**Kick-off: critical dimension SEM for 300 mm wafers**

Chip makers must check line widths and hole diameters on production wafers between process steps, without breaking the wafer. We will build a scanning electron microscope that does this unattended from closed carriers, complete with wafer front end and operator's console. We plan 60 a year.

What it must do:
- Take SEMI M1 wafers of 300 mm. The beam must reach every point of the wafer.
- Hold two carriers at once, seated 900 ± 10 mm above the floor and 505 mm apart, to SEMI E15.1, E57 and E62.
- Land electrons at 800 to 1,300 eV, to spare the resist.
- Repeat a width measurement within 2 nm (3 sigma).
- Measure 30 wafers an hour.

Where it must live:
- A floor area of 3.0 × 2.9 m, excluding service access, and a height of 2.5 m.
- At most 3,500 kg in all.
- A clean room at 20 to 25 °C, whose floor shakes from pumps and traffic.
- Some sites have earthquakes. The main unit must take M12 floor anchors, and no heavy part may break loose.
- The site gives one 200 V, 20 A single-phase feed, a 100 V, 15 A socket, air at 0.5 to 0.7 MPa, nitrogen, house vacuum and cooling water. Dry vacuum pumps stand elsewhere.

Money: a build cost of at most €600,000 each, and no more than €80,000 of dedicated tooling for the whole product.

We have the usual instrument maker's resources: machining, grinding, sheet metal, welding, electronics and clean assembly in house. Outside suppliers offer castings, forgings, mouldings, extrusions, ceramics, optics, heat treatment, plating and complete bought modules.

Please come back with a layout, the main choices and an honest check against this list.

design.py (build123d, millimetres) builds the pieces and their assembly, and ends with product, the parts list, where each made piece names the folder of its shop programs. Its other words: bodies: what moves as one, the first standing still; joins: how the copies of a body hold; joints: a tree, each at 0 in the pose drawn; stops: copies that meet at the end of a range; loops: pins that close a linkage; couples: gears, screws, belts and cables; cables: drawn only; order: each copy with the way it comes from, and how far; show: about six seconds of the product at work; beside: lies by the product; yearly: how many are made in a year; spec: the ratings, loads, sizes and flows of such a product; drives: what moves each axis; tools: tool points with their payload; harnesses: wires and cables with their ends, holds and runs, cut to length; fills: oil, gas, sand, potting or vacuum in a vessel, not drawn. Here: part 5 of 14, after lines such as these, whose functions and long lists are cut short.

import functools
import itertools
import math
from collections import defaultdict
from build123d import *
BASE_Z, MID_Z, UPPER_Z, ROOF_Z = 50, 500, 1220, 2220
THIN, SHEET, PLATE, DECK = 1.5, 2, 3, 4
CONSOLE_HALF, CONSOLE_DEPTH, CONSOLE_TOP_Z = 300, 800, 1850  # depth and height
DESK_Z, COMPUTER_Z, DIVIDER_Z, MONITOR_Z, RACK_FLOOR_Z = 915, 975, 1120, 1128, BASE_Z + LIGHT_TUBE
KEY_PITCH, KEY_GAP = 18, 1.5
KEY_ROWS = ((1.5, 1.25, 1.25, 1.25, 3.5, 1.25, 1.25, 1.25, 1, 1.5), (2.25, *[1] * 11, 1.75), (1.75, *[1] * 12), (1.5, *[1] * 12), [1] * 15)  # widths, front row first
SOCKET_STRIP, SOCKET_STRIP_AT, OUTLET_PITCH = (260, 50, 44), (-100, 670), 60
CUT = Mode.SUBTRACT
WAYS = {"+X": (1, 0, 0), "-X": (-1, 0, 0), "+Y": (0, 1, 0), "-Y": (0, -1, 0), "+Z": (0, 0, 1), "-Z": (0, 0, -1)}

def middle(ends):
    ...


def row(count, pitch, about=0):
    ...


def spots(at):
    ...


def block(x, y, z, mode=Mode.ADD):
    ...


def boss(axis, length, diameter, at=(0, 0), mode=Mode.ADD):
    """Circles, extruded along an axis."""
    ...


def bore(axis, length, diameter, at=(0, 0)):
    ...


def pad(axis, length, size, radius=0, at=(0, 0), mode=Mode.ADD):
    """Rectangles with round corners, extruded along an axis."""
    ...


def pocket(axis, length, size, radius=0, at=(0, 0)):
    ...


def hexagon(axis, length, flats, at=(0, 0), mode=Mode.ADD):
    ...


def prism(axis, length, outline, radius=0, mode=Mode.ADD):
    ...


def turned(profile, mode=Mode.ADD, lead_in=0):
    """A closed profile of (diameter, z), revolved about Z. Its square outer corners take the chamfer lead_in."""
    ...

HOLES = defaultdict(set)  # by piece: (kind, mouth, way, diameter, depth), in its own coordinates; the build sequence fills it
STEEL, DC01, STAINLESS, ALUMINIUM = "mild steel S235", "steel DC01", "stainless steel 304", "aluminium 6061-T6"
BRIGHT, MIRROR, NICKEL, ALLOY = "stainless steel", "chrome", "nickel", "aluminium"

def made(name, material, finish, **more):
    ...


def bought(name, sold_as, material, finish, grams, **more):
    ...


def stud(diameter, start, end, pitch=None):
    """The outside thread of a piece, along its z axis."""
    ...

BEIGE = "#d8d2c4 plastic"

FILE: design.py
@bought("Workstation", "desktop workstation with disk and CD drives, 100 V 200 W", DC01, BEIGE, 14000)
def make_workstation():
    width, height, bay_x, floppy_z, disc_controls_z, controls_z = 426, 94, 119, 79, 39, 16
    with BuildPart() as computer:
        pad("Y", (0, 40), (width, height), 4, (0, height / 2))
        block((-width / 2 - 22, width / 2 - 14), (40, 440), (0, height + 14))
        pocket("Y", (0, 3), (236, 3.5), 0, [(-95, z) for z in row(10, 8.5, 45)])
        pocket("Y", (0, 1), (1, height), 0, (26, height / 2))  # seam of the grille
        pocket("Y", (0, 3), (152, 56), 1, (bay_x, 60))
        pocket("Y", (3, 4), (152, 1), 0, (bay_x, 71))  # seam between the drives
        pocket("Y", (3, 4), (102, 14), 0, (bay_x, floppy_z))
        pocket("Y", (4, 20), (92, 4), 1, (bay_x, floppy_z + 3))
        pocket("Y", (3, 4), (132, 16), 1, (bay_x, 58))  # disc tray
        pad("Y", (1, 4), (14, 4), 1, [(152, floppy_z - 3), (168, disc_controls_z)])  # eject buttons
        pocket("Y", (3, 6), (16, 3), 1, (83, disc_controls_z))  # volume wheels
        pocket("Y", (0, 3), (26, 4), 1, (138, controls_z))
        pocket("Y", (3, 4), (5, 2), 0, (148, disc_controls_z))  # lamps
        pocket("Y", (0, 1), (7, 2), 0, (70, controls_z))
        pocket("Y", (0, 1), (2, 5), 0, [(x, controls_z) for x in row(4, 4.5, 91)])
        boss("Y", (-2, 0), 12, (55, controls_z))  # power and lock buttons
        boss("Y", (-1, 0), 8, (112, controls_z))
        bore("Y", (0, 9), 6, [(170, controls_z), (185, controls_z), (62, disc_controls_z)])  # audio jacks
    return computer.part


def keyboard():
    top, left, back = 24, -211, 136
    ys, edit_xs, pad_xs = row(5, KEY_PITCH, 64), row(3, KEY_PITCH, 96), row(4, KEY_PITCH, 172)
    single = [(left + KEY_PITCH / 2, back), *((x, back) for group in row(3, 81, -58) for x in row(4, KEY_PITCH, group)),
              *((x, y) for x in edit_xs for y in (ys[0], *ys[3:], back)), (edit_xs[1], ys[1]),
              *((x, y) for x in pad_xs[:3] for y in ys[1:]), (pad_xs[2], ys[0]), (pad_xs[3], ys[4])]
    caps = [(at, 1, 1) for at in single] + [((pad_xs[3], middle(pair)), 1, 2) for pair in (ys[:2], ys[2:4])]
    caps += [((middle(pad_xs[:2]), ys[0]), 2, 1), ((left + (15 - 1.25 / 2) * KEY_PITCH, middle(ys[2:4])), 1.25, 2)]  # zero and enter
    for y, widths in zip(ys, KEY_ROWS):
        caps += [((left + (end - width / 2) * KEY_PITCH, y), width, 1) for end, width in zip(itertools.accumulate(widths), widths)]
    with BuildPart() as keys:
        prism("X", 440, [(0, 0), (165, 0), (165, top), (12, top), (0, 14)])
        with BuildSketch(Plane.XY.offset(top)):
            for at, width, depth in caps:
                with Locations(at):
                    Rectangle(width * KEY_PITCH - KEY_GAP, depth * KEY_PITCH - KEY_GAP)
        extrude(amount=8, taper=16)
        bore("Z", (top - 1, top), 4, [(x, 132) for x in row(3, 20, 172)])  # lock lamps
    return keys.part


@bought("Keyboard", "workstation keyboard", "ABS", "#dddbcf plastic", 1100)
def make_keyboard():
    return keyboard()


@bought("Service keyboard", "PC keyboard", "ABS", "black plastic", 800)
def make_service_keyboard():
    return keyboard()


@bought("Mouse", "three-button mouse", "ABS", "#dcdcdc plastic", 100)
def make_mouse():
    with BuildPart() as mouse:
        for z, length, width in ((0, 56, 31), (12, 58, 32), (26, 46, 27), (35, 20, 13)):
            with BuildSketch(Plane.XY.offset(z)):
                Ellipse(length, width)
        loft()
        block((8, 60), 0.8, (20, 40), CUT)  # between the buttons
        boss("Y", 6, 22, (32, 24))  # wheel
    return mouse.part


@bought("Image processor", "19 inch image processing crate 6U with fans, 100 V 450 W", DC01, "#8d9094 paint", 22000)
def make_image_processor():
    with BuildPart() as crate:
        pad("Z", (0, 3), (482, 420), 3)
        block(440, 420, (3, 268))
        pocket("Y", (-210, -208), (2, 234), 0, [(x, 136) for x in row(11, 40.6)])
    return crate.part


@bought("Socket strip", "socket strip 100 V 10 A with breaker, three IEC outlets and supply cord", ALUMINIUM, "black paint", 600)
def make_socket_strip():
    length, width, height = SOCKET_STRIP
    with BuildPart() as strip:
        pad("Z", (0, 3), (length + 40, width), 4)
        pad("Z", (3, height), (length, width), 3)
        pad("Z", (height, height + 4), (14, 22), 1, (length / 2 - 22, 0))  # breaker
    return strip.part


@made("Console door", STAINLESS, MIRROR)
def make_console_door():
    with BuildPart() as door:
        pad("Z", (0, THIN), (2 * CONSOLE_HALF - 4, DESK_Z - BASE_Z - 30), 3)
        pocket("Z", (0, THIN), (8, 100), 3.5, [(x, -280) for x in row(16, 24)])
    return door.part


@bought("Console foot", "levelling foot M8x1, pad 40", STAINLESS, BRIGHT, 90, threads=stud(8, 0, -10, 1))
def make_console_foot():
    with BuildPart() as foot:
        turned([(0, -10), (8, -10), (8, BASE_Z - 12), (40, BASE_Z - 6), (40, BASE_Z), (0, BASE_Z)])
        hexagon("Z", (0, 6), 13)
    return foot.part


# ================================================================ build sequence
PLACES = defaultdict(list)
BODIES = defaultdict(list, frame=[])
JOINS, JOINTS, DRIVES, COUPLES, STOPS, ORDER = [], [], [], [], [], []


class Bench:
    """Where work goes on: the module's place in the product, the lists of steps that are being written, and how far parts come in."""
    origin, steps, reach = Location(), [ORDER], None


def work_at(origin=(0, 0, 0), turn=0):
    Bench.origin = Location(origin, (0, 0, turn))


def vector(way):
    return Vector(WAYS[way] if isinstance(way, str) else way).normalized()


def rounded(point, digits=4):
    return tuple(round(value, digits) + 0.0 for value in point)


def moved(place, point):
    return Vector(point).transform(Matrix(place.wrapped.Transformation()))


def aimed(place, way):
    return moved(place, vector(way)) - place.position


def world(point):
    return rounded(moved(Bench.origin, point))


def heading(way):
    return rounded(aimed(Bench.origin, way))


def place_of(copy):
    name, _, number = copy.rpartition("-")
    return PLACES[name][int(number) - 1]


def on(copy, points):
    """Points of a copy, in the coordinates of the module."""
    return [moved(Bench.origin.inverse() * place_of(copy), point) for point in points]


def body_of(copy):
    return next(body for body, copies in BODIES.items() if copy in copies)


def place(name, at=(0, 0, 0), z="+Z", x=None, body="frame"):
    """A copy with its origin at a point and its own z and x axes along the given ways."""
    x = x or ("+Y" if abs(vector(z).X) > 0.99 else "+X" if abs(vector(z).X) < 0.01 else "+Z")
    PLACES[name].append(Bench.origin * Plane(Vector(at), vector(x), vector(z)).location)
    BODIES[body].append(f"{name}-{len(PLACES[name])}")
    return BODIES[body][-1]


def step(copies, come="+Z", travel=None, **more):
    way = {} if "in_place" in more or "path" in more else {"from": heading(come), "travel": travel or Bench.reach or 300}
    Bench.steps[-1].append({"put": list(copies), **way, **more})
    return copies


def put(name, at=(0, 0, 0), z="+Z", x=None, body="frame", come=None, travel=None, **more):
    """Places one copy in a step of its own; it comes along its own z unless told otherwise."""
    return step([place(name, at, z, x, body)], come or z, travel, **more)[0]


def put_all(name, points, z="+Z", x=None, body="frame", come=None, travel=None, **more):
    return step([place(name, at, z, x, body) for at in points], come or z, travel, **more)


def begin_group():
    Bench.steps.append([])


def end_group(name, come="+Z", travel=None, **more):
    """Closes a sub-assembly that was built aside, and brings it in."""
    steps = Bench.steps.pop()
    Bench.steps[-1].append({"group": name, "steps": steps})
    step(["@" + name], come, travel, **more)


def join(copies, other, how):
    JOINS.extend([copy, other, how] for copy in spots(copies))


def drill(copy, kind, mouth, way, diameter, depth):
    back = place_of(copy).inverse() * Bench.origin
    hole = (kind, rounded(moved(back, mouth), 8), rounded(aimed(back, way), 8), diameter, round(depth, 2))
    HOLES[copy.rpartition("-")[0]].add(hole)
    return hole
